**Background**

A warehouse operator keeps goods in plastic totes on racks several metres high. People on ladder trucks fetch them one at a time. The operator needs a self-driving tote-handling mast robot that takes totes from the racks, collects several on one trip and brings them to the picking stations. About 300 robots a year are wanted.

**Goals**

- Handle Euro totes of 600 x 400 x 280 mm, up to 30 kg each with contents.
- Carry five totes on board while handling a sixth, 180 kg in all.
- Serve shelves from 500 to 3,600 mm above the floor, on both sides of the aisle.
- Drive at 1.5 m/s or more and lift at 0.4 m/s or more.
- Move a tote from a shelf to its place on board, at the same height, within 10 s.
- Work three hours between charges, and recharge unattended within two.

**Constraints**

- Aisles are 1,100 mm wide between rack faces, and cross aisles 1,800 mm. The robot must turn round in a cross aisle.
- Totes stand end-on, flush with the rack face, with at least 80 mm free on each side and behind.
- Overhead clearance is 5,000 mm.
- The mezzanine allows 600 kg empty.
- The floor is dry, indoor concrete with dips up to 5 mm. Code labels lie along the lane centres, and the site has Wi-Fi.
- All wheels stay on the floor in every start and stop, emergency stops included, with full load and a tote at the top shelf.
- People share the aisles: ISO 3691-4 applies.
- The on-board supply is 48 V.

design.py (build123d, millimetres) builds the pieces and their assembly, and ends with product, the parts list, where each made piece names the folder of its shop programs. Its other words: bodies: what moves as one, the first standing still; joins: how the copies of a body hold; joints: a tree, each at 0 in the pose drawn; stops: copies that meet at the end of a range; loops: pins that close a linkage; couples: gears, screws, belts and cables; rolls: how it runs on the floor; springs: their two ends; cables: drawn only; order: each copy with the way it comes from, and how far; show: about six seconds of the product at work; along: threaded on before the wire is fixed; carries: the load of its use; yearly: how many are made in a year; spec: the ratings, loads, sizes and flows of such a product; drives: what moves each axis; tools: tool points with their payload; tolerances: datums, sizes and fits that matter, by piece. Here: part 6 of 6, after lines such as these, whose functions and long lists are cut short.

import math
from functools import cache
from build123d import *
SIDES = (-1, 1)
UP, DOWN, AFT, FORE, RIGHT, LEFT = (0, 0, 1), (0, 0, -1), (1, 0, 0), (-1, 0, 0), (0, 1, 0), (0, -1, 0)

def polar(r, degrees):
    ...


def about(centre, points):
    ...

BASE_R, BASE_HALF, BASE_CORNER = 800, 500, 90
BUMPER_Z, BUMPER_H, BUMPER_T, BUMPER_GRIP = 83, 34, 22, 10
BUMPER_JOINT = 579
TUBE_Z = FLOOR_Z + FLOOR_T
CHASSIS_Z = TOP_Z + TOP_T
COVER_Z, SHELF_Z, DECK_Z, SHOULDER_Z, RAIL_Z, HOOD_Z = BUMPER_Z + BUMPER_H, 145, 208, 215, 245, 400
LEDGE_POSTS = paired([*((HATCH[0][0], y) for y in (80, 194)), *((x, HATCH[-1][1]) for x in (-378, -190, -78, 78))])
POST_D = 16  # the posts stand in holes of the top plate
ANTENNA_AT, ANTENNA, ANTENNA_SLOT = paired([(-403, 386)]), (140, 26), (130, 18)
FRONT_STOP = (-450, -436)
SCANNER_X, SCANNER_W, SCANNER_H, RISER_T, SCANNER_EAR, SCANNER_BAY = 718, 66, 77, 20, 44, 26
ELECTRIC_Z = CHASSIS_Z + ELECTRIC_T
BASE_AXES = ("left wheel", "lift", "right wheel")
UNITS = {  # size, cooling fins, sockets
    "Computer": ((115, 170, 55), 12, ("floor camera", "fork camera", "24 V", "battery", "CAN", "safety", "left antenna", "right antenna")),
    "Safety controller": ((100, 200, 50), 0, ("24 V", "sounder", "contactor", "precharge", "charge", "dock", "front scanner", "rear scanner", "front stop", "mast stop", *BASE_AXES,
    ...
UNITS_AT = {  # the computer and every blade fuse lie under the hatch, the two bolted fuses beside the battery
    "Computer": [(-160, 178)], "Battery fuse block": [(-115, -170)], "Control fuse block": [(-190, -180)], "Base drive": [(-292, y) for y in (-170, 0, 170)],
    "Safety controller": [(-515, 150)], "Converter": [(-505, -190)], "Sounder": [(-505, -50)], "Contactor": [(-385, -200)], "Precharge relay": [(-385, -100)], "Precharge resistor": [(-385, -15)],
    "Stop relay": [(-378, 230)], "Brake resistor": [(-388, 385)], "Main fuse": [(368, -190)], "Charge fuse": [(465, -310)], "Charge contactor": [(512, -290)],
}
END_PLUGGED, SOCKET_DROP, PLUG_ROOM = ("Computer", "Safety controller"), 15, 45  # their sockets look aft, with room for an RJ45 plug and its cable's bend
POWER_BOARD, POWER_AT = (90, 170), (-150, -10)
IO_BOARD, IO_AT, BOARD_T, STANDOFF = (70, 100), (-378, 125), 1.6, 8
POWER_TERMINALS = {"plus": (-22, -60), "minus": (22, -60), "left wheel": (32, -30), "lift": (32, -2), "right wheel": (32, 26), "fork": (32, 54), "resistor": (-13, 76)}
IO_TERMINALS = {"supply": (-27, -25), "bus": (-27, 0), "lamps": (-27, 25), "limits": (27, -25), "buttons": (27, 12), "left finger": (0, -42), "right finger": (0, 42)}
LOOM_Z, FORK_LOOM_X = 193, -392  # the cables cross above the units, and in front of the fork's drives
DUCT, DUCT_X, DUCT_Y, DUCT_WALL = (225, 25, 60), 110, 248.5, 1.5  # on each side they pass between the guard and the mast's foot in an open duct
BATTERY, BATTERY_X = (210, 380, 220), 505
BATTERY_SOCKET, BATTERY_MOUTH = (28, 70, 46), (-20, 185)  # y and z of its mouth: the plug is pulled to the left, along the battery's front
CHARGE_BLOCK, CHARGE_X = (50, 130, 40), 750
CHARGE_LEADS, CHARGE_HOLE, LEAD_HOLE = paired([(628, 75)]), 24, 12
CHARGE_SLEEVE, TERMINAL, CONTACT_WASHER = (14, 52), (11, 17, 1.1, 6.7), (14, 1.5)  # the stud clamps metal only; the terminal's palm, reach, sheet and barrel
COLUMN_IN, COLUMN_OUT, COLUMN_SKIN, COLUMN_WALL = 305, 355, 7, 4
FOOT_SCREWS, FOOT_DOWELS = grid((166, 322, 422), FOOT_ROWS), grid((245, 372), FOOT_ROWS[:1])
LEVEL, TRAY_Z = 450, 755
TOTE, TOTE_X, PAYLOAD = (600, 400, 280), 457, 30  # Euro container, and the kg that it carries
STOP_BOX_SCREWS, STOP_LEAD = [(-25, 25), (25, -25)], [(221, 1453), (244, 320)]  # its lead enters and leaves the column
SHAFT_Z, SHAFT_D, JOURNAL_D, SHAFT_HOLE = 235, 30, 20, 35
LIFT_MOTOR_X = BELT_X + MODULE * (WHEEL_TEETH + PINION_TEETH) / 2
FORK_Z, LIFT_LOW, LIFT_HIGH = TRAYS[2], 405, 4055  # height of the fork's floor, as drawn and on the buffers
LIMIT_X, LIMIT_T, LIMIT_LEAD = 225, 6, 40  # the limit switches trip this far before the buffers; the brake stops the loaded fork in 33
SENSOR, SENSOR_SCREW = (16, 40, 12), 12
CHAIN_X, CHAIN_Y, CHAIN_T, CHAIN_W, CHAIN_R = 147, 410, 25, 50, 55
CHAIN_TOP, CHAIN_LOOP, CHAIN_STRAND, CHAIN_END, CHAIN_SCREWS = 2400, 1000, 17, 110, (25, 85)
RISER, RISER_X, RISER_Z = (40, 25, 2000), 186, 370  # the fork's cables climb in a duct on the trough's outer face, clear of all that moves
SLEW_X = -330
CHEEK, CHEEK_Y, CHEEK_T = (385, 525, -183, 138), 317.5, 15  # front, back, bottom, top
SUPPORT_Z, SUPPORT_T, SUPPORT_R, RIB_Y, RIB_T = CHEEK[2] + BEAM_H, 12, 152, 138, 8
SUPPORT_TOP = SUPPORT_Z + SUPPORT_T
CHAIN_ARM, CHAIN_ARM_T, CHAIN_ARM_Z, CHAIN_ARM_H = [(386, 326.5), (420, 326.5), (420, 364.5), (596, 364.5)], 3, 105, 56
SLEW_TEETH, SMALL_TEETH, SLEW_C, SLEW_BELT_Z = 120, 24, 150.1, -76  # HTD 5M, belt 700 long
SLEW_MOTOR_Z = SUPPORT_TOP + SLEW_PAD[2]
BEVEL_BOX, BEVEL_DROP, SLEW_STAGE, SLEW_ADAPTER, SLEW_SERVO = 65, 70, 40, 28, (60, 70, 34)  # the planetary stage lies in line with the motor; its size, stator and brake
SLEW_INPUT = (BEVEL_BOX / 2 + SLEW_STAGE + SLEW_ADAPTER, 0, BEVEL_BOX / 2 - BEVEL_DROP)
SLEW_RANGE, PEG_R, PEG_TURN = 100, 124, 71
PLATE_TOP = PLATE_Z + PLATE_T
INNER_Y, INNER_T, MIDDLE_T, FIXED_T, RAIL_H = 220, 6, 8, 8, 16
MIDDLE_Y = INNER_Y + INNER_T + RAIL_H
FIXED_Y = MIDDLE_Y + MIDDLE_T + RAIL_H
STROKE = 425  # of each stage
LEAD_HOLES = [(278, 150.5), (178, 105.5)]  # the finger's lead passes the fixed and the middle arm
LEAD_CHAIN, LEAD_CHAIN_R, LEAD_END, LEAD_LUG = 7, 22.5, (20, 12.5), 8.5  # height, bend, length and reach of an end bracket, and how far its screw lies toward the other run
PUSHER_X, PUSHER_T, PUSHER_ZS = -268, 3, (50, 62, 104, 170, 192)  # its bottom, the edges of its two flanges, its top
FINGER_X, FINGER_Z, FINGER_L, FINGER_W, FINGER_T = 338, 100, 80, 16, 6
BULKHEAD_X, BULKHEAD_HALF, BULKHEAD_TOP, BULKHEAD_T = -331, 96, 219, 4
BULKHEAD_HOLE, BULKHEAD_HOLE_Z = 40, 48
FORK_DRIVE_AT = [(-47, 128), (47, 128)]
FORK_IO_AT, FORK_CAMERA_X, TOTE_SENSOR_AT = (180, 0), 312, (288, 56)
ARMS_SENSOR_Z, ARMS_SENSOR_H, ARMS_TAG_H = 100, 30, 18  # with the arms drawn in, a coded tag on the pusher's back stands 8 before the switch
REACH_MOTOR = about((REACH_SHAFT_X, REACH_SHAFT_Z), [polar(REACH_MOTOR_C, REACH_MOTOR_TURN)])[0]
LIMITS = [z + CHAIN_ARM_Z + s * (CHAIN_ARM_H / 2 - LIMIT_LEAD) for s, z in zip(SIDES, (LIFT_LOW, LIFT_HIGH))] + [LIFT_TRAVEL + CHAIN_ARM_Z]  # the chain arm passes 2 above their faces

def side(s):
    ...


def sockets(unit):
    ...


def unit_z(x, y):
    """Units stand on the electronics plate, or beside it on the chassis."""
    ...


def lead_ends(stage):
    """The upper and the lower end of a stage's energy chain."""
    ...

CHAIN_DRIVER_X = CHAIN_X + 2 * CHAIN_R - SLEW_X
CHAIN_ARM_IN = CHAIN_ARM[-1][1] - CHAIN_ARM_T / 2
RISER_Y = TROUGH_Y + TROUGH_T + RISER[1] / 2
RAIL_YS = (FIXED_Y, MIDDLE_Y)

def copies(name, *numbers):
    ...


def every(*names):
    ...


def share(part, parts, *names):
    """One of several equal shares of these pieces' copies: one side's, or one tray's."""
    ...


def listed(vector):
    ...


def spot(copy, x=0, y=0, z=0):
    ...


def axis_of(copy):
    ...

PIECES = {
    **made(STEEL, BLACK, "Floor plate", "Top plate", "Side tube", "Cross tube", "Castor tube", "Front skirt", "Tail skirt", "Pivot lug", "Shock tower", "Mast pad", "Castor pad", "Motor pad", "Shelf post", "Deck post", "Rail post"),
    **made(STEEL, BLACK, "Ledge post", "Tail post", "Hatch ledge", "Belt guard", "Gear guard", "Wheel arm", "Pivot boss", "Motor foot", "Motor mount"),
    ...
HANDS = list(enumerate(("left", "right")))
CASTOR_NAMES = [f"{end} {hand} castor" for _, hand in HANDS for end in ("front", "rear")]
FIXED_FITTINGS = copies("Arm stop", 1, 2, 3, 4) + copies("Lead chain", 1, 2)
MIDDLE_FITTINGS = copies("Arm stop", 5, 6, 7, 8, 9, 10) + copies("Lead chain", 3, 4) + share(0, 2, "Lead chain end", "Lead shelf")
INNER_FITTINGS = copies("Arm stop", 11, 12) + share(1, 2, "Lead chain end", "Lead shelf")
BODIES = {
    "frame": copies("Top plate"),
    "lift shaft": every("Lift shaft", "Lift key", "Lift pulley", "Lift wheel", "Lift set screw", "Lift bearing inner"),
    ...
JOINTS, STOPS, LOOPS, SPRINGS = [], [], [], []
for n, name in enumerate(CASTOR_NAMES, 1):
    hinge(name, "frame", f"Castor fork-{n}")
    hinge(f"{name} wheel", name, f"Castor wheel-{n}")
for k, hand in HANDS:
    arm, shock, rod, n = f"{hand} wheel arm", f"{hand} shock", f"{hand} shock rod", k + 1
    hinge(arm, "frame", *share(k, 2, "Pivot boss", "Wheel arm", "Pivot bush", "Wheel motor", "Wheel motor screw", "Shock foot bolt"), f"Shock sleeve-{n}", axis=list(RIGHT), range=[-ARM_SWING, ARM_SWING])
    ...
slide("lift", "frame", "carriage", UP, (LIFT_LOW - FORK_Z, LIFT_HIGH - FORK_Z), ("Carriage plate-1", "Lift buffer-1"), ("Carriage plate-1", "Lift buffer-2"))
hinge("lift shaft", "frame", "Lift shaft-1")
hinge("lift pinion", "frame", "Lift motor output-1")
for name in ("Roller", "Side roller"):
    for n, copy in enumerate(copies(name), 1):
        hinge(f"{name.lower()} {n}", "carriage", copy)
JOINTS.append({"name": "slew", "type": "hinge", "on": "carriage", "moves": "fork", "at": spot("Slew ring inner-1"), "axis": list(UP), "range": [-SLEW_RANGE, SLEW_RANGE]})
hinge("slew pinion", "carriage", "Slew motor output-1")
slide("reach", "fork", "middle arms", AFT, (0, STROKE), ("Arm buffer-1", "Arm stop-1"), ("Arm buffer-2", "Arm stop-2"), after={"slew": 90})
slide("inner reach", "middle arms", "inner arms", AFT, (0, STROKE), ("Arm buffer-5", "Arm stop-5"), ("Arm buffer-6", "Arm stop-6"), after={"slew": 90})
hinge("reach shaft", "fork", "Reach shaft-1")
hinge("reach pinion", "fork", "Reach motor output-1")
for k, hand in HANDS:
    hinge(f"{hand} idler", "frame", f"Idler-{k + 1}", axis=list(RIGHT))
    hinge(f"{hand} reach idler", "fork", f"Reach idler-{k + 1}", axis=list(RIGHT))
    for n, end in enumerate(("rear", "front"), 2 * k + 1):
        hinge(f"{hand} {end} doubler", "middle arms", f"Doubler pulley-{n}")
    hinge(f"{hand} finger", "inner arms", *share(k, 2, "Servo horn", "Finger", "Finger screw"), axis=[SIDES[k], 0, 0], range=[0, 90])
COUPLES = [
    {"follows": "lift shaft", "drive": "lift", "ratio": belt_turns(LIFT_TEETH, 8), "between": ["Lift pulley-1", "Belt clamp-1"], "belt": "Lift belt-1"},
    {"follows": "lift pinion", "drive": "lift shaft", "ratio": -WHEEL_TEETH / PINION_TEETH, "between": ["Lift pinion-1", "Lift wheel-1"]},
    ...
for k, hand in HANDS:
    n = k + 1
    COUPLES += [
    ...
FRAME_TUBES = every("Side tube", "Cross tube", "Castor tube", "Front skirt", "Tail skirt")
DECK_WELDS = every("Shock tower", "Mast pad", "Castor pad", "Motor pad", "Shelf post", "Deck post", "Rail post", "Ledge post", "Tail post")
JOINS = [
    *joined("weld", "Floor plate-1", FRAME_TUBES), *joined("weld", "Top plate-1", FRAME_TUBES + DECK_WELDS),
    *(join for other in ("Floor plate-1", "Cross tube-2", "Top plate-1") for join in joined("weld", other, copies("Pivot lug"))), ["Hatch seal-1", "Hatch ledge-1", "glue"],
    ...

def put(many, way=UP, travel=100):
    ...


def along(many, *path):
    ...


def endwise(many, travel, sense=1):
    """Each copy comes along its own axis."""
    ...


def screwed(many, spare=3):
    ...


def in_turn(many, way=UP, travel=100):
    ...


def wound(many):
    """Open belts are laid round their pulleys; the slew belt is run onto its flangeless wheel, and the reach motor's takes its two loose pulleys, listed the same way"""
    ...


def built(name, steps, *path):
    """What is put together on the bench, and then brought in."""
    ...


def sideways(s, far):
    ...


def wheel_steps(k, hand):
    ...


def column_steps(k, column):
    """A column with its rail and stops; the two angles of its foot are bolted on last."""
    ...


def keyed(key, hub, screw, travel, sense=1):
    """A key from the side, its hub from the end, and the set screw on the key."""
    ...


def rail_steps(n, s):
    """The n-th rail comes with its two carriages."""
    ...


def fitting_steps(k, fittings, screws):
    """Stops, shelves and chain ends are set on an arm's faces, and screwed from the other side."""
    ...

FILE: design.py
def doubler_steps(n):
    """The spacer goes down behind the belt, the jaw inside it and onto its teeth."""
    off = [-2 * v for v in axis_of(f"Doubler clamp-{n + 1}")]
    return [*put(share(n, 6, "Doubler spacer"), UP, 40), *along(share(n, 6, "Doubler clamp"), off, (0, 0, 40)), *screwed(share(n, 6, "Doubler screw"))]


def doubler_pulley_steps(*numbers):
    return [*put(copies("Doubler sleeve", *numbers), UP, 60), *put(copies("Doubler pulley", *numbers), UP, 60), *screwed(copies("Doubler bolt", *numbers), 30)]


def fixed_arm_steps(k):
    mine, s = lambda *names: share(k, 2, *names), SIDES[k]
    return [*put(mine("Fixed arm")), *put(mine("Reach bearing inner", "Reach bearing outer"), side(s), 12), *screwed(mine("Reach keeper screw")), *rail_steps(k, s), *endwise([f"Wall grommet-{k + 1}"], 10),
            *fitting_steps(k, FIXED_FITTINGS, "Fixed fitting screw"), *screwed(mine("Reach idler screw")), *endwise(mine("Reach idler", "Reach idler hub"), 40), *endwise(mine("Reach idler nut"), 15)]


def middle_arm_steps(k, hand):
    """The jaw is held under the belt's ends while the arm comes over it; its screws are driven before the second rail covers them."""
    mine, s = lambda *names: share(k, 2, *names), SIDES[k]
    arm = [*put(mine("Middle arm")), *put(mine("Arm anchor"), DOWN, 20), *screwed(mine("Arm anchor screw")), *endwise([f"Wall grommet-{k + 3}"], 10),
           *fitting_steps(k, MIDDLE_FITTINGS, "Middle fitting screw"), *endwise(share(k, 4, "Arm buffer"), 8), *doubler_pulley_steps(2 * k + 2)]
    return [*along(mine("Arm clamp"), (0, 0, -2.5), sideways(-s, 18.75), (0, 0, 250)), *built(f"{hand} middle arm", arm, sideways(-s, 17), (0, 0, 8), sideways(-s, 110), (0, 0, 260)),
            *screwed(mine("Middle block screw", "Arm clamp screw")), *rail_steps(k + 2, s)]


def inner_arm_steps(k, hand):
    mine, s = lambda *names: share(k, 2, *names), SIDES[k]
    arm = [*put(mine("Inner arm")), *put(mine("Finger servo", "Servo horn"), side(s), 30), *screwed(mine("Servo screw")), *endwise(mine("Finger yoke"), 30), *screwed(mine("Yoke screw")),
           *put(mine("Finger"), AFT, 30), *screwed(mine("Finger screw")), *put(mine("Arm strip"), side(-s), 10), *screwed(mine("Strip screw", "Spare screw")),
           *endwise(mine("Arm stiffener"), 20), *screwed(mine("Stiffener screw")), *fitting_steps(k, INNER_FITTINGS, "Inner fitting screw"), *endwise(share(k + 2, 4, "Arm buffer"), 8)]
    return [*built(f"{hand} inner arm", arm, sideways(-s, 80), (0, 0, 240)), *screwed(mine("Inner block screw"))]


def button_steps(body, nut):
    return [*put(body, axis_of(body[0]), 36), *endwise(copies("Button nut", nut), 30)]


def stop_button(n):
    return [f"Stop button-{n}", f"Stop button head-{n}"]


def board_steps(board, posts):
    return [*put(copies("Standoff", *posts), UP, 10), *put([board], UP, 20), *screwed(copies("Board screw", *posts))]


LIFT_SHAFT_STEPS = [*put(every("Lift shaft")), *keyed("Lift key-2", "Lift wheel-1", "Lift set screw-3", 200, -1), *keyed("Lift key-1", "Lift pulley-1", "Lift set screw-1", 125), *keyed("Lift key-3", "Lift pulley-2", "Lift set screw-2", 125)]
IDLER_STEPS = [*put(every("Idler axle")), *endwise(every("Idler", "Idler hub"), 100), *endwise(every("Axle sleeve"), 65)]
CARRIAGE_STEPS = [*put(every("Carriage beam")), *(step for k, s in enumerate(SIDES) for step in put(share(k, 2, "Carriage plate"), side(s), 30)), *screwed(every("Beam screw")), *endwise(every("Beam dowel"), 35),
                  *(step for name in ("Roller", "Side roller") for stud_, ring in zip(copies(f"{name} stud"), copies(name)) for step in endwise([stud_, ring], 30)), *endwise(every("Roller nut"), 14),
                  *put(every("Belt anchor"), AFT, 60), *screwed(every("Belt anchor screw"))]
MAST_STEPS = [
    *put(every("Rung", "Tray bar")), *endwise(every("Bar pin"), 20),
    *built("left column", [*column_steps(0, "Left column"), *endwise(["Column grommet-1", "Wall grommet-5"], 10)], sideways(-1, 100)), *screwed(share(0, 2, "Bar screw"), 50),
    *built("lift shaft", LIFT_SHAFT_STEPS, sideways(1, 80)), *built("idler axle", IDLER_STEPS, sideways(1, 80)), *built("carriage", CARRIAGE_STEPS, sideways(1, 60)),
    *built("right column", column_steps(1, "Right column"), sideways(1, 100)), *screwed(share(1, 2, "Bar screw"), 50), *endwise(every("Column plug"), 10),
    *endwise(every("Lift bearing inner", "Lift bearing outer"), 18), *endwise(every("Wave washer"), 10), *endwise(every("Bearing housing"), 25), *screwed(every("Housing screw")),
    *built("head", [*put(every("Head beam")), *put(every("Head end", "Head pad"), DOWN, 130), *put(every("Left cowl", "Right cowl"), FORE, 30)], (0, 0, 160)), *screwed(every("Head screw", "Tension screw")),
    *endwise(every("Axle cap"), 20), *screwed(every("Axle screw")),
]
REACH_DRIVE_STEPS = [
    *put(every("Reach mount")), *endwise(every("Reach bush"), 15), *put(every("Reach motor", "Reach motor output"), LEFT, 50), *screwed(every("Reach motor screw")), *put(every("Reach shaft"), LEFT, 180),
    *put(copies("Small key", 2, 3), AFT, 12), *built("motor belt", [*put(copies("Small pulley", 2, 3)), *wound(every("Reach motor belt"))], sideways(1, 165)), *screwed(copies("Small set screw", 2, 3)),
    *(step for n in (4, 5) for step in keyed(f"Small key-{n}", f"Small pulley-{n}", f"Small set screw-{n}", 45)),
]
UNDER_PULLEYS = copies("Foot screw", 1, len(FOOT_SCREWS) + 1)
HOOD_STEPS = [*put(every("Hood")), *put(every("Control panel"), UP, 20),
              *(step for nut, body in enumerate([*([c] for c in copies("Push button", 1, 2, 3, 4)), stop_button(2), copies("Push button", 5)], 3) for step in button_steps(body, nut))]

ORDER = [
    # chassis and running gear
    *put(every("Floor plate")), *in_turn(FRAME_TUBES), *put(every("Pivot lug")), *put(every("Top plate")), *put(DECK_WELDS),
    *(step for n in range(4) for step in put(share(n, 4, "Castor plate", "Castor fork", "Castor wheel"), DOWN)), *screwed(every("Castor screw"), 90),
    *(step for k, hand in HANDS for step in wheel_steps(k, hand)),
    # electrics in the base
    *built("charge contacts", [*put(every("Charge block")), *put(every("Charge plate"), AFT, 20), *screwed(every("Charge plate screw")), *endwise(every("Charge sleeve"), 55), *screwed(every("Charge stud")),
                              *(step for name in ("Charge terminal", "Contact washer", "Charge nut") for step in endwise(every(name), 18)),
                              *endwise(every("Dock switch"), 20), *screwed(every("Dock switch screw"))], (80, 0, 0)), *screwed(every("Charge block screw")),
    *endwise(every("Deck grommet"), 12), *put(every("Scanner riser")), *put(every("Scanner")), *screwed(every("Scanner screw")), *put(every("Floor camera")), *screwed(every("Floor camera screw")),
    *put(every("Electronics plate")), *screwed(every("Electronics plate screw")), *put(every(*UNITS_AT)), *screwed(every("Unit screw")), *board_steps("Power board-1", range(5, 11)), *board_steps("IO board-2", range(11, 15)),
    *put(every("Battery"), UP, 260), *screwed(every("Battery screw")), *put(every("Cable duct")),
    # mast and lift; the motor's bracket is set from the lift shaft by a gauge in its bore and screwed down, and only then are its pins' holes drilled
    *endwise(every("Foot dowel"), 25), *built("motor bracket", [*put(every("Motor foot")), *put(every("Motor mount"))], (0, 0, 100)),
    *built("mast", MAST_STEPS, (0, 0, 400)), *along(UNDER_PULLEYS, (0, 0, 30), (-60, 0, 0), (0, 0, 200)), *screwed([copy for copy in every("Foot screw") if copy not in UNDER_PULLEYS]),
    *endwise(every("Motor foot washer"), 10), *screwed(every("Motor foot screw")), *endwise(every("Motor foot pin"), 350),
    *built("lift motor", [*put(every("Lift motor", "Lift motor output")), *put(every("Lift motor key"), AFT, 12)], sideways(-1, 45), (0, 0, 200), (300, 0, 0)), *screwed(every("Lift motor screw")),
    *along(every("Lift pinion"), sideways(1, 42), (0, 0, 110), (0, -200, 0), (0, 0, 100), (300, 0, 0)), *along(every("Pinion cap"), sideways(1, 20), (0, 0, 200), (300, 0, 0)), *screwed(every("Pinion screw")),
    *along(every("Gear guard"), (0, 0, 200), (300, 0, 0)), *screwed(every("Gear guard screw")), *wound(every("Lift belt")),
    *(step for k, s in enumerate(SIDES) for step in along(share(k, 2, "Belt clamp"), (8, 0, 0), sideways(-s, 120), (0, 0, 150), (400, 0, 0))), *screwed(every("Belt clamp screw")),
    # slew
    *built("fork support", [*put(every("Support plate")), *put(every("Support rib"), DOWN), *put(every("Support heel"), DOWN), *put(every("Slew pad")), *put(every("Cable tube")), *endwise(every("Tube grommet"), 10)], (0, 0, 100)),
    *screwed(every("Heel screw", "Support screw")), *put(every("Slew home switch")), *screwed(every("Slew home screw")),
    *put(every("Slew mount")), *screwed(every("Slew mount screw")), *put(every("Slew motor", "Slew motor output"), DOWN), *screwed(every("Slew motor screw")),
    *keyed("Small key-1", "Small pulley-1", "Small set screw-1", 35),
    *put(every("Slew ring outer", "Slew ring inner")), *screwed(every("Ring screw") + copies("Slew peg", 1, 2)), *put(every("Slew pulley")), *wound(every("Slew belt")),
    # fork
    *built("fork base", [*put(every("Fork base")), *screwed(copies("Slew peg", 3))], (0, 0, 100)), *screwed(every("Hub screw")),
    *board_steps("IO board-1", range(1, 5)), *put(every("Fork camera", "Tote sensor")), *screwed(every("Fork camera screw", "Tote sensor screw")), *put(every("Fork floor")), *screwed(every("Fork floor screw")),
    *built("left fixed arm", fixed_arm_steps(0), sideways(-1, 80)), *screwed(share(0, 2, "Fixed arm screw")), *built("reach drive", REACH_DRIVE_STEPS, sideways(1, 45), (0, 0, 280)),
    *built("right fixed arm", fixed_arm_steps(1), sideways(1, 80)), *screwed(share(1, 2, "Fixed arm screw")),
    *screwed(every("Reach mount screw")), *put(every("Bulkhead"), UP, 280), *screwed(every("Bulkhead screw")), *endwise(every("Bulkhead grommet"), 10), *put(every("Fork drive"), FORE, 40), *screwed(every("Fork drive screw")),
    *put(every("Arms sensor"), AFT, 20), *screwed(every("Arms sensor screw")),
    # the telescope's belts are laid, clamped and tightened before the covers go on
    *wound(every("Reach belt")), *(step for k, hand in HANDS for step in middle_arm_steps(k, hand)), *put(every("Belt guard"), UP, 260), *screwed(every("Belt guard screw")),
    *put(every("Tie bar")), *screwed(every("Tie bar screw")), *doubler_pulley_steps(1, 3), *(step for k, hand in HANDS for step in inner_arm_steps(k, hand)),
    *wound(every("Doubler belt")), *(step for n in range(6) for step in doubler_steps(n)),
    *built("pusher", [*put(every("Pusher")), *endwise(every("Arms tag"), 20), *screwed(every("Arms tag screw"))], (165, 0, 0), (0, 0, 200)), *screwed(every("Pusher screw")),
    *(step for k, hand in HANDS for step in built(f"{hand} side cover", [*put(share(k, 2, "Side cover")), *put(share(k, 2, "Cover boss"), side(-SIDES[k]), 60)], sideways(SIDES[k], 110))), *screwed(every("Side cover screw"), 70),
    *built("nose", [*put(every("Nose cover")), *put(every("Nose batten"), DOWN, 40)], (-200, 0, 0)), *screwed(every("Batten screw")),
    # covers
    *built("guard", [*put(every("Guard")), *put(every("Guard cheek"), AFT, 130)], (-42, 0, 0), (0, 0, 300)), *screwed(every("Guard screw"), 200),
    *(step for k, s in enumerate(SIDES) for step in [*put(share(k, 2, "End bumper"), (s, 0, 0), 60), *put(share(k, 2, "Side bumper"), side(s), 30)]),
    *put(every("Hatch ledge")), *screwed(every("Ledge screw")), *put(every("Hatch seal")),
    *built("front cover", [*put(every("Front cover")), *endwise(every("Lamp", "Antenna"), 20), *button_steps(stop_button(1), 1)], (0, 0, 110), (-1100, 0, 0)), *screwed(every("Front cover screw", "Rim screw"), 150),
    *along(every("Rear skirt"), (0, 0, 110), (600, 0, 0)), *screwed(every("Rear skirt screw")), *put(every("Tail panel"), UP, 200), *screwed(every("Tail panel screw")),
    *built("hood", HOOD_STEPS, (0, 0, 160), (600, 0, 0)), *screwed(every("Hood screw")),
    *put(every("Deck hatch")), *screwed(every("Hatch screw")),
    # fittings on the mast, trays and totes
    *built("stop box", [*put(every("Stop box")), *button_steps(stop_button(3), 2)], sideways(-1, 30)), *screwed(every("Stop box screw")),
    *put(every("Limit switch"), RIGHT, 30), *screwed(every("Limit switch screw")),
    *built("chain arm", [*put(every("Chain arm")), *put(every("Chain driver"), RIGHT, 30), *screwed(every("Chain driver screw"))], sideways(1, 60)), *screwed(every("Chain arm screw")),
    *put(every("Chain trough"), RIGHT, 130), *screwed(every("Trough screw")), *put(every("Chain anchor"), FORE, 50), *screwed(every("Chain anchor screw")), *put(every("Riser duct"), RIGHT, 30),
    *(step for n in range(5) for step in built(f"tray {n + 1}", [*put(share(n, 5, "Tray")), *put(share(n, 5, "Tray cleat"), DOWN, 50), *put(share(n, 5, "Tray arm"), DOWN, 50), *put(share(n, 5, "Tray edge"), FORE, 20),
                                                         *endwise(share(n, 5, "Tray ear", "Tray buffer"), 10)], (0, 0, 60), (650, 0, 0))),
    *screwed(every("Tray screw"), 450), *along(every("Tote"), (0, 0, 55), (650, 0, 0)),
]


# ---------------------------------------------------------------- cables

def round_a_post(start, end, d):
    """The corner that leads a straight run of the loom past a ledge post in its way."""
    run, gap = end - start, (POST_D + d) / 2
    for centre in (Vector(x, y, LOOM_Z) for x, y in LEDGE_POSTS):
        part = (centre - start).dot(run) / run.dot(run)
        aside = start + run * part - centre
        if 0 < part < 1 and aside.length < gap:
            return [centre + aside.normalized() * (gap + 1)]
    return []


def cable(d, finish, *way):
    """A cable through these corners, bent to 3.2 diameters. A body's name says what carries the corners after it, and a number is a chain's radius for the next two."""
    body, radii, corners = "frame", [], []
    for item in way:
        if isinstance(item, str):
            body = item
        elif isinstance(item, tuple | list):
            datum = Vector() if body == "frame" else Vector(SLEW_X, 0, FORK_Z)
            corners += [(body, corner, 3.2 * d) for _, last, _ in corners[-1:] for corner in round_a_post(last, Vector(item) + datum, d)]
            corners.append((body, Vector(item) + datum, radii.pop() if radii else 3.2 * d))
        else:
            radii = [item - 0.1] * 2
    ways = [(b[1] - a[1]).normalized() for a, b in zip(corners, corners[1:])]
    through = [(*corners[0][:2], ways[0])]
    for (body, corner, radius), before, after in zip(corners[1:], ways, ways[1:]):
        lead = radius * math.tan(math.radians(before.get_angle(after) / 2))
        through += [(body, corner - before * lead, before), (body, corner + after * lead, after)][:2 if lead > 0.01 else 1]
    through.append((*corners[-1][:2], ways[-1]))
    return {"d": d, "finish": finish, "through": [[body, listed(point), listed(heading)] for body, point, heading in through]}


def plug(unit, socket_name, n=1):
    """Out of a socket of a unit in the base, and up to the loom."""
    centre, (length, _, height) = UNITS_AT[unit][n - 1], UNITS[unit][0]
    (x, y), = about(centre, [sockets(unit)[socket_name]])
    top, end = unit_z(*centre) + height, centre[0] + length / 2
    if unit in END_PLUGGED:
        return [(end - 8, y, top - SOCKET_DROP), (end + PLUG_ROOM, y, top - SOCKET_DROP), (end + PLUG_ROOM, y, LOOM_Z)]
    return [(x, y, top - 8), (x, y, LOOM_Z)]


def terminal(board_at, point):
    (x, y), = about(board_at, [point])
    return [(x, y, ELECTRIC_Z + STANDOFF + 12), (x, y, LOOM_Z)]


def power(name):
    return terminal(POWER_AT, POWER_TERMINALS[name])


def signal(name):
    return terminal(IO_AT, IO_TERMINALS[name])


def safety(name):
    return plug("Safety controller", name)


def control_supply(name):
    return plug("Control fuse block", name)


def fork_plug(n, socket_name):
    """Out of a socket of a drive on the bulkhead."""
    (y, z), (u, v) = FORK_DRIVE_AT[n - 1], sockets("Fork drive")[socket_name]
    return [(x, y + u, z - v) for x in (BULKHEAD_X - UNITS["Fork drive"][0][2] + 8, FORK_LOOM_X)]


def fork_signal(name):
    (x, y), = about(FORK_IO_AT, [IO_TERMINALS[name]])
    return [(x, y, PLATE_TOP + STANDOFF + 8), (x, y, -9)]


def back(corners):
    return corners[::-1]


def link(d, finish, start, end):
    return cable(d, finish, *start, *back(end))


BEHIND_GUSSETS, UNDER_RING = 428, -168  # the cables stay above the carriage's lower edge, and so above the deck


def lane(s, k):
    """One of thirteen lanes on a side, the first four for thick cables: over the wheel motor, through the duct, and up again behind the mast's foot."""
    row, off = (k // 2, 10 * (k % 2) - 5) if k < 4 else ((k + 2) // 3, 7 * ((k + 2) % 3 - 1))
    y, z = s * (DUCT_Y + off), CHASSIS_Z + 8 + 11 * row
    return [(-50, y, LOOM_Z), (40, y, LOOM_Z), (DUCT_X - 15, y, z), (BEHIND_GUSSETS, y, z), (BEHIND_GUSSETS, y, LOOM_Z)]


def to_battery(pin):
    """Round the battery's corner, and along its front to one of the six pins of its socket."""
    x, z = BATTERY_X - (BATTERY[0] + BATTERY_SOCKET[0]) / 2 + 10 * (pin % 2) - 5, CHASSIS_Z + BATTERY_MOUTH[1] + 12 * (pin // 2 - 1)
    return [(x, -205, z), (x, BATTERY_MOUTH[0] + 8, z)]


def round_the_gussets(k, z):
    """From a right lane to the gap between the outer gusset and the hood, and up out of it."""
    x = 325 + 8 * k
    return [*lane(1, k), (BEHIND_GUSSETS, 372.5, LOOM_Z), (x, 372.5, LOOM_Z), (x, 372.5, z)]


FEEDS = {"48 V": (9, -12, 0), "24 V": (6, -3.5, 0), "STO": (5, 2.5, 0), "Ethernet": (5, 8, 0), "CAN": (4, 13, 0), "arms": (4, -2.5, 6), "slew": (4, 2.5, 6)}  # diameter, and place across and inward in the energy chain
LOOPS_AT = {"48 V": (1, -33), "slew motor": (1, -24), "STO": (1, -17), "24 V": (-1, -34), "Ethernet": (-1, -26), "CAN": (-1, -18), "arms": (1, -10)}  # the side on which each leaves its loop, and its height
CHAIN_DRIVER_Z = CHAIN_ARM_Z - CHAIN_ARM_H / 2
TIED_AT = {"48 V": (0, 0, 4.5), "24 V": (7.5, 7.5, 3), "STO": (13, -7, 2.5), "Ethernet": (18, 6, 8.5), "CAN": (22.5, -6, 7), "arms": (26.5, 1.5, 11), "slew": (30.5, -2.5, 10.5)}  # place in the flat band, and both ways across the bundle
BAND_X, BAND_Z, BAND_ARCH, BAND_OFF = 531, 119, 177, 20  # the cables arch out of the chain, past the chain arm's edge, and lie as a flat band on its face, 10 clear of the hanging chain
BUNDLE_HALF, BUNDLE_TOP, BUNDLE_Z, BUNDLE_CORNER, BUNDLE_END = 11, 45, -150, 52, 30  # then as a bundle, which cuts the corner at the rib's heel


def chain_run(y, inset=0):
    x, z = CHAIN_X + inset, CHAIN_LOOP + inset
    return [(x, y, CHAIN_TOP - CHAIN_END), CHAIN_R - inset, (x, y, z), (CHAIN_X + 2 * CHAIN_R - inset, y, z), "carriage", (CHAIN_DRIVER_X - inset, y, CHAIN_DRIVER_Z)]


def slew_loop(name):
    """Up the tube in the slew ring, then 0.6 m in a flat spiral under the fork's floor, which winds in and out like a clock spring; it is tied at its two ends only."""
    (s, z), place = LOOPS_AT[name], polar(16, 360 * list(LOOPS_AT).index(name) / len(LOOPS_AT) - 45)
    spiral = [(*polar(s * (78 + 5 * n), 135 + 45 * n), z) for n in range(8)]
    return [(*place, UNDER_RING), (*place, z), *spiral[:4], "fork", *spiral[4:]]


def along_the_carriage(name):
    """Out of the chain, along the chain arm, down the carriage plate's edge, and along the beam and the support's rib."""
    (d, across_, inset), (flat, u, v) = FEEDS[name], TIED_AT[name]
    face, arch, band = CHAIN_ARM_IN + CHAIN_ARM_T + d / 2, BAND_ARCH - flat, BAND_Z - flat
    x, edge, rib, z = CHEEK[0] - BUNDLE_HALF + u, CHEEK_Y + v, RIB_Y + RIB_T / 2 + BUNDLE_HALF - u, BUNDLE_Z - v
    return [(CHAIN_DRIVER_X - inset, CHAIN_Y + across_, arch), (BAND_X + flat, face + BAND_OFF, arch), (BAND_X + flat, face, band), (x, face, band),
            (x, edge, BUNDLE_TOP), (x, edge, z), (x, rib + BUNDLE_CORNER, z), (x - BUNDLE_CORNER, rib, z), (BUNDLE_END + u, rib, z)]


def to_the_carriage(name):
    """Up the riser duct, over the trough's edge into the anchor, through the chain, and along the carriage to the slew ring."""
    k, (_, across_, inset) = list(FEEDS).index(name), FEEDS[name]
    y, low, top = CHAIN_Y + across_, RAIL_Z + 30 + 10 * k, CHAIN_TOP + 35
    up, riser = round_the_gussets(k, low), (RISER_X + across_, RISER_Y + inset)
    return [*up, (up[-1][0], riser[1], low), (*riser, low), (*riser, top), (CHAIN_X + inset, y, top), *chain_run(y, inset), *along_the_carriage(name)]


def to_the_fork(name):
    return [*to_the_carriage(name), *slew_loop(name)]


def to_the_nose(y, s, z):
    """Past the slew loop, up behind the fork's floor and through the bulkhead."""
    return [(-150, s * 125, z), (-205, y, z), (-266, y, z), (-266, y, BULKHEAD_HOLE_Z - 5), (FORK_LOOM_X, y, BULKHEAD_HOLE_Z - 5)]


def lead_run(s, stage):
    """A finger's energy chain, from its upper end round the loop to its lower end, which the next arm carries."""
    ((x0, z0), (x1, z1)), y = lead_ends(stage), s * (RAIL_YS[stage] - RAIL_H / 2)
    x0, x1 = x0 - LEAD_END[0] / 2, x1 - LEAD_END[0] / 2
    loop = x1 - LEAD_CHAIN_R - 5
    return [(x0, y, z0), LEAD_CHAIN_R, (loop, y, z0), (loop, y, z1), ("middle arms", "inner arms")[stage], (x1, y, z1)]


def finger_lead(s):
    """Under the fork's base, up behind the side cover, and through a chain in each gap."""
    (x0, z0), (x1, z1), outer, inner, low = *LEAD_HOLES, s * (FIXED_Y - RAIL_H / 2), s * (MIDDLE_Y - RAIL_H / 2), lead_ends(1)[1][1]
    return ["fork", *fork_signal("left finger" if s < 0 else "right finger"), (200, s * 100, -12), (235, s * 160, -65), (x0, s * 287, -65), (x0, s * 287, z0), (x0, outer, z0), *lead_run(s, 0),
            (x1, outer, z1), (x1, inner, z1), *lead_run(s, 1), (270, inner, low), (270, inner, 85), (FINGER_X - 45, inner, 85)]


def to_the_dock(s, shift=0):
    """Behind the battery and down through the deck."""
    x, y = CHARGE_LEADS[s > 0]
    return [(x, -215, LOOM_Z + 28), (x, y + shift, LOOM_Z + 28), (x, y + shift, TUBE_Z + CHARGE_BLOCK[2] / 2)]


def to_charge_terminal(n):
    return [spot(f"Charge terminal-{n}", TERMINAL[1] + run, 0, TERMINAL[3] / 2) for run in (55, 0)]


def to_button(copy):
    return [(*spot(copy)[:2], LOOM_Z), spot(copy, z=-30 if copy.startswith("Stop") else -26)]


def over_the_skirt(copy):
    """To a rear button, which lies in the hood's overhang."""
    x, y, z = spot(copy, z=-21)
    return [(x - 110, 0.85 * y, LOOM_Z), (x - 70, 0.87 * y, z), (x, 0.87 * y, z), (x, y - math.copysign(10, y), z)]


RED, ORANGE, BLACK_LEAD, GREY_LEAD, YELLOW, GREEN = "red rubber", "#e07818 plastic", "black rubber", "grey plastic", "yellow plastic", "green plastic"
BUMPER_LINK = [(560, BASE_HALF - BUMPER_T), (560, 455), (600, 445), *about((BUMPER_JOINT, BASE_HALF - BASE_CORNER), [polar(BASE_CORNER - BUMPER_T, 60)])]  # the four edges lie in series

# The rear button on the left panel switches the battery's own protection on and off; its plug isolates it for service.
# 48 V, battery, 40 A: main fuse (80 A, at the battery), contactor, power board; from its fuses to the three base drives (20 A each, 60 A peak for the lift only), through the energy chain
#   to the two fork drives (10 A, 30 A peak each), and to the braking resistor (29 A, 1650 W). Before the contactor, the battery fuse block feeds the converter (15 A) and the
#   precharge relay (2 A), which closes for 2 s before the contactor does; with both open the bus is dead.
# 54 V, dock, 30 A: charge plates, charge contactor, charge fuse (40 A), battery. The contactor closes only while the dock switch sees the dock and the wheels stand.
# 24 V, converter, 15 A (10.5 A drawn): control fuse block; from it to the computer, the safety controller (which feeds scanners, switches, coils and sounder), the base IO board,
#   the logic of each base drive, and the stop relay. The computer feeds both cameras by PoE.
# 24 V, stop relay, cut at every stop: one path (1.5 A) is the only supply of the lift and wheel brakes; the other (4 A) runs through the energy chain to the fork IO board with
#   both finger servos, and on to logic and brake of the fork drives.
# Wheel and lift motors: base drives 1, 3 and 2; slew and reach motors: fork drives 1 and 2. Each has one hybrid cable with its phases, brake and encoder.
# Safety controller, in: three stop buttons, bumper edges, both scanners, both limit switches, the travel height, slew home and arms switches, dock switch, the resistor's thermal
#   switch, the reset button (rear, right panel), the relays' feedback, and the base drives' encoder outputs, which come in their STO cables and pick the scanners' fields.
#   It stops the robot if the wheels turn, or the lift runs more than 20 mm, with the arms out; and above 0.3 m/s unless the fork is at travel height and slew 0.
#   Out: both contactors, precharge relay, stop relay, sounder, and safe torque off to all five drives. Ethernet joins it to the computer.
# Base IO board: push buttons, lamps. Fork IO board: finger servos (1.5 A each) and tote sensor.
# One CAN bus runs from the computer through the base IO board, the base drives and the fork IO board to the fork drives; the battery has its own.
# Plugs for supply, STO and CAN take two cables, in and on. Each cable is drawn as one strand whatever its cores, and without its ties
CABLES = [
    # 48 V
    cable(9, RED, *plug("Main fuse", "in"), *to_battery(0)),
    cable(9, RED, *plug("Contactor", "in"), *lane(-1, 0), *back(plug("Main fuse", "out"))),
    cable(9, BLACK_LEAD, *power("minus"), *lane(-1, 1), *to_battery(1)),
    link(9, RED, plug("Contactor", "out"), power("plus")),
    link(9, RED, plug("Contactor", "in"), plug("Battery fuse block", "in")),
    link(6, RED, plug("Battery fuse block", "converter"), plug("Converter", "plus")),
    link(6, BLACK_LEAD, power("minus"), plug("Converter", "minus")),
    *(link(4, RED, start, end) for start, end in ((plug("Battery fuse block", "precharge"), plug("Precharge relay", "in")), (plug("Precharge relay", "out"), plug("Precharge resistor", "in")),
                                                  (plug("Precharge resistor", "out"), plug("Contactor", "out")))),
    *(link(8, RED, power(name), plug("Base drive", "48 V", n)) for n, name in enumerate(BASE_AXES, 1)),
    link(8, GREY_LEAD, power("resistor"), plug("Brake resistor", "in")),
    # charging
    cable(7, RED, *plug("Charge contactor", "out"), (565, -255, LOOM_Z + 28), *to_the_dock(-1, -3), *to_charge_terminal(1)),
    link(7, RED, plug("Charge contactor", "in"), plug("Charge fuse", "out")),
    cable(7, RED, *plug("Charge fuse", "in"), (440, -235, LOOM_Z), *to_battery(2)),
    cable(7, BLACK_LEAD, *back(to_the_dock(1) + to_charge_terminal(2)), *to_battery(3)),
    # motors in the base
    *(cable(9, ORANGE, *plug("Base drive", "motor", 2 + s), (-12, s * 136, LOOM_Z), (-12, s * 136, 154)) for s in SIDES),
    cable(9, ORANGE, *plug("Base drive", "motor", 2), *lane(-1, 2), (350, -205, LOOM_Z + 15), (350, -170, 330), (LIFT_MOTOR_X + 12, -84, 330), (LIFT_MOTOR_X + 12, -84, SHAFT_Z + 54)),
    # 24 V
    link(7, GREY_LEAD, plug("Converter", "24 V"), control_supply("in")),
    *(link(5, GREY_LEAD, control_supply(name), end) for name, end in (("computer", plug("Computer", "24 V")), ("safety", safety("24 V")), ("IO board", signal("supply")))),
    *(link(4, GREY_LEAD, control_supply(name), plug("Base drive", "24 V", n)) for n, name in enumerate(BASE_AXES, 1)),
    *(link(d, GREY_LEAD, control_supply(name), plug("Stop relay", f"{name} in")) for name, d in (("brakes", 4), ("fork", 6))),
    *(link(4, GREY_LEAD, plug("Stop relay", "brakes out"), plug("Base drive", "brake supply", n)) for n in (1, 2, 3)),
    # stop circuit
    *(link(4, YELLOW, safety(name), end) for name, end in (("contactor", plug("Contactor", "coil")), ("precharge", plug("Precharge relay", "coil")), ("sounder", plug("Sounder", "in")),
                                                           ("stop relay", plug("Stop relay", "coil")), ("resistor", plug("Brake resistor", "thermal switch")))),
    *(link(5, YELLOW, safety(name), plug("Base drive", "STO", n)) for n, name in enumerate(BASE_AXES, 1)),
    link(5, GREEN, safety("computer"), plug("Computer", "safety")),
    cable(4, YELLOW, *safety("charge"), *lane(-1, 5), *back(plug("Charge contactor", "coil"))),
    cable(3, YELLOW, *safety("dock"), *lane(-1, 6), *to_the_dock(-1, 5), spot("Dock switch-1", z=-90), spot("Dock switch-1")),
    cable(5, YELLOW, *safety("front scanner"), (-600, 60, 185), (-630, 0, 135), (SCANNER_W / 2 - SCANNER_X, 0, 135)),
    cable(5, YELLOW, *safety("rear scanner"), *lane(-1, 4), (590, -245, 128), (650, -200, 128), (650, 0, 133), (SCANNER_X - SCANNER_W / 2, 0, 133)),
    cable(4, YELLOW, *safety("front stop"), (-440, -330, LOOM_Z), (*FRONT_STOP, 180), (*FRONT_STOP, RAIL_Z - 30)),
    cable(4, YELLOW, *safety("mast stop"), *lane(-1, 8)[:3], (STOP_LEAD[1][0], *lane(-1, 8)[2][1:]), (STOP_LEAD[1][0], 5 - DUCT_Y, STOP_LEAD[1][1]), (STOP_LEAD[1][0], -328, STOP_LEAD[1][1]),
          (STOP_LEAD[0][0], -328, STOP_LEAD[0][1]), (STOP_LEAD[0][0], -COLUMN_OUT - 18, STOP_LEAD[0][1])),
    cable(4, YELLOW, *safety("rear stop"), *lane(1, 10), *to_button("Stop button-2")),
    cable(4, YELLOW, *safety("reset"), *lane(1, 11), *over_the_skirt("Push button-5")),
    cable(4, YELLOW, *safety("bumper"), (-478, 330, 150), (-478, 440, 114), (-478, BASE_HALF - BUMPER_T, 112)),
    *(cable(3, YELLOW, *((e * x, s * y, 112) for x, y in BUMPER_LINK)) for e, s in ((-1, 1), (-1, -1), (1, -1))),
    *(cable(3, YELLOW, *safety(name), *round_the_gussets(k, 350), (270, 372.5, 350), (250, 358, 350), (198, 358, 350), (198, 358, z), (LIMIT_X - SENSOR[0] / 2, 358, z))
      for k, name, z in zip((7, 8, 9), ("low limit", "high limit", "travel"), LIMITS)),
    # data, buttons and lamps in the base
    link(4, GREY_LEAD, plug("Computer", "CAN"), signal("bus")),
    *(link(4, GREY_LEAD, start, plug("Base drive", "CAN", n)) for n, start in enumerate((signal("bus"), plug("Base drive", "CAN", 1), plug("Base drive", "CAN", 2)), 1)),
    cable(4, GREY_LEAD, *plug("Computer", "battery"), *lane(-1, 3), *to_battery(4)),
    cable(5, GREEN, *plug("Computer", "floor camera"), (-90, 0, LOOM_Z), (-65, 0, 135), (-36, 0, 135)),
    cable(4, GREY_LEAD, *signal("buttons"), *lane(-1, 7), *to_button("Push button-1")),
    link(3, GREY_LEAD, *(back(to_button(f"Push button-{n}")) for n in (1, 2))),
    cable(4, GREY_LEAD, *signal("buttons"), *lane(1, 12), *to_button("Push button-4")),
    cable(3, GREY_LEAD, *back(over_the_skirt("Push button-3")), (460, -240, LOOM_Z + 15), *to_battery(5)),
    *(cable(3, GREY_LEAD, *signal("lamps"), (-450, s * 330, LOOM_Z), spot(f"Lamp-{n}", z=-30), spot(f"Lamp-{n}")) for n, s in enumerate(SIDES, 1)),
    *(cable(3, BLACK_LEAD, *plug("Computer", f"{hand} antenna"), (*ANTENNA_AT[k], LOOM_Z), (*ANTENNA_AT[k], RAIL_Z - 14)) for k, hand in HANDS),
    # to the fork, each in one length
    cable(FEEDS["48 V"][0], GREY_LEAD, *power("fork"), *to_the_fork("48 V"), *to_the_nose(-12, *LOOPS_AT["48 V"]), *back(fork_plug(1, "48 V"))),

    cable(FEEDS["24 V"][0], GREY_LEAD, *plug("Stop relay", "fork out"), *to_the_fork("24 V"), (110, -113, LOOPS_AT["24 V"][1]), *back(fork_signal("supply"))),
    cable(FEEDS["STO"][0], GREY_LEAD, *safety("fork"), *to_the_fork("STO"), *to_the_nose(8.5, *LOOPS_AT["STO"]), *back(fork_plug(1, "STO"))),
    cable(FEEDS["Ethernet"][0], GREY_LEAD, *plug("Computer", "fork camera"), *to_the_fork("Ethernet"), (235, -100, -30), (255, 0, -30), (FORK_CAMERA_X - 20, 0, -30)),
    cable(FEEDS["CAN"][0], GREY_LEAD, *plug("Base drive", "CAN", 3), *to_the_fork("CAN"), (120, -113, LOOPS_AT["CAN"][1]), *back(fork_signal("bus"))),
    cable(FEEDS["arms"][0], GREY_LEAD, *safety("arms"), *to_the_fork("arms"), *to_the_nose(32, *LOOPS_AT["arms"])[:-1], (-321, 32, 43), (-321, 32, ARMS_SENSOR_Z), (-321, SENSOR[0] / 2, ARMS_SENSOR_Z)),
    cable(FEEDS["slew"][0], GREY_LEAD, *safety("slew"), *to_the_carriage("slew"), (-PEG_R, 105, UNDER_RING), *((-PEG_R, y, SUPPORT_TOP + 5) for y in (105, SENSOR[1] / 2))),
    *(cable(CHAIN_STRAND, BLACK_LEAD, *chain_run(CHAIN_Y + n * CHAIN_STRAND)) for n in (-1, 0, 1)),  # the energy chain round them, as three strands without links
    # in the fork
    cable(5, GREY_LEAD, "fork", *fork_signal("supply"), (130, -150, -9), (-70, -150, -9), *to_the_nose(-3.5, -1, -9), *back(fork_plug(1, "24 V"))),
    cable(4, GREY_LEAD, "fork", *fork_signal("bus"), (140, -158, -9), (-70, -158, -9), *to_the_nose(13, -1, -9), *back(fork_plug(1, "CAN"))),
    *(link(d, finish, ["fork", *fork_plug(1, name)], fork_plug(2, name)) for name, d, finish in (("48 V", 9, RED), ("24 V", 4, GREY_LEAD), ("STO", 4, YELLOW), ("CAN", 4, GREY_LEAD))),
    cable(6, ORANGE, "fork", *fork_plug(2, "motor"), (FORK_LOOM_X + 10, -20, 80), (REACH_MOTOR[0] + 12, -57, 75), (REACH_MOTOR[0] + 12, -57, REACH_MOTOR[1] + 44)),
    cable(6, ORANGE, "carriage", *((SLEW_C + SLEW_INPUT[0] + sum(SLEW_SERVO[1:]) - 18, y, SLEW_MOTOR_Z + SLEW_INPUT[2] - 12) for y in (44, 80)), (110, 80, UNDER_RING), *slew_loop("slew motor"), *to_the_nose(3, *LOOPS_AT["slew motor"]), *back(fork_plug(1, "motor"))),
    cable(3, GREY_LEAD, "fork", *fork_signal("buttons"), (240, TOTE_SENSOR_AT[1], -44), (TOTE_SENSOR_AT[0] - SENSOR[1] / 2, TOTE_SENSOR_AT[1], -44)),
    *(cable(3.5, BLACK_LEAD, *finger_lead(s)) for s in SIDES),
    *(cable(LEAD_CHAIN, BLACK_LEAD, body, *lead_run(s, stage)) for s in SIDES for stage, body in enumerate(("fork", "middle arms"))),  # the fingers' chains, as strands without links
]

product = {
    "name": "Tote-handling warehouse mast robot",
    "yearly": 300,
    "pieces": PIECES,
    "bodies": BODIES,
    "joins": JOINS,
    "joints": JOINTS,
    "stops": STOPS,
    "loops": LOOPS,
    "couples": COUPLES,
    "springs": SPRINGS,
    "rolls": {"along": list(FORE), "wheels": [[f"{hand} wheel", f"Tyre-{k + 1}"] for k, hand in HANDS] + [[f"{name} wheel", f"Castor wheel-{n}"] for n, name in enumerate(CASTOR_NAMES, 1)]},
    "drives": [
        *({"joint": f"{hand} wheel", "by": share(k, 2, "Wheel motor", "Wheel motor output"), "rated": 35, "peak": 35, "speed": 1125, "brake": True} for k, hand in HANDS),  # the current limit holds the peak to the rated torque, so that no castor lifts
        {"joint": "lift", "by": every("Lift motor", "Lift motor output"), "rated": 1400, "peak": 2500, "speed": 480, "brake": True},
        {"joint": "slew", "by": every("Slew motor", "Slew motor output"), "rated": 30, "peak": 60, "speed": 90, "brake": True},
        {"joint": "reach", "by": every("Reach motor", "Reach motor output"), "rated": 400, "peak": 520, "speed": 400},
        *({"joint": f"{hand} finger", "by": share(k, 2, "Finger servo", "Servo horn"), "rated": 1, "peak": 2, "speed": 300} for k, hand in HANDS),
    ],
    "tools": [{"on": "Fork floor-1", "at": spot("Fork floor-1", PUSHER_X + TOTE[0] / 2), "payload_kg": PAYLOAD}],
    "cables": CABLES,
    "order": ORDER,
    "show": [
        {"move": {"roll": 600, "lift": 3 * LEVEL}, "seconds": 2},
        {"move": {"slew": 90}, "seconds": 1},
        {"move": {"reach": STROKE}, "seconds": 1},
        {"move": {"left finger": 90, "right finger": 90}, "seconds": 0.4},
        {"move": {"reach": 0}, "seconds": 1},
        {"move": {"slew": 0}, "seconds": 1},
        {"move": {"lift": -LEVEL, "left finger": 0, "right finger": 0}, "seconds": 2},
    ],
    "carries": [{"on": [copy], "newtons": PAYLOAD * 10} for copy in every("Tray", "Fork floor")],
    "tolerances": {"together": [["Carriage plate", "Carriage beam"], ["Motor foot", "Motor pad"]]},
    "spec": {"grams": 450000, "volts": 48, "size": [2 * BASE_R, 2 * BASE_HALF, None]},
}
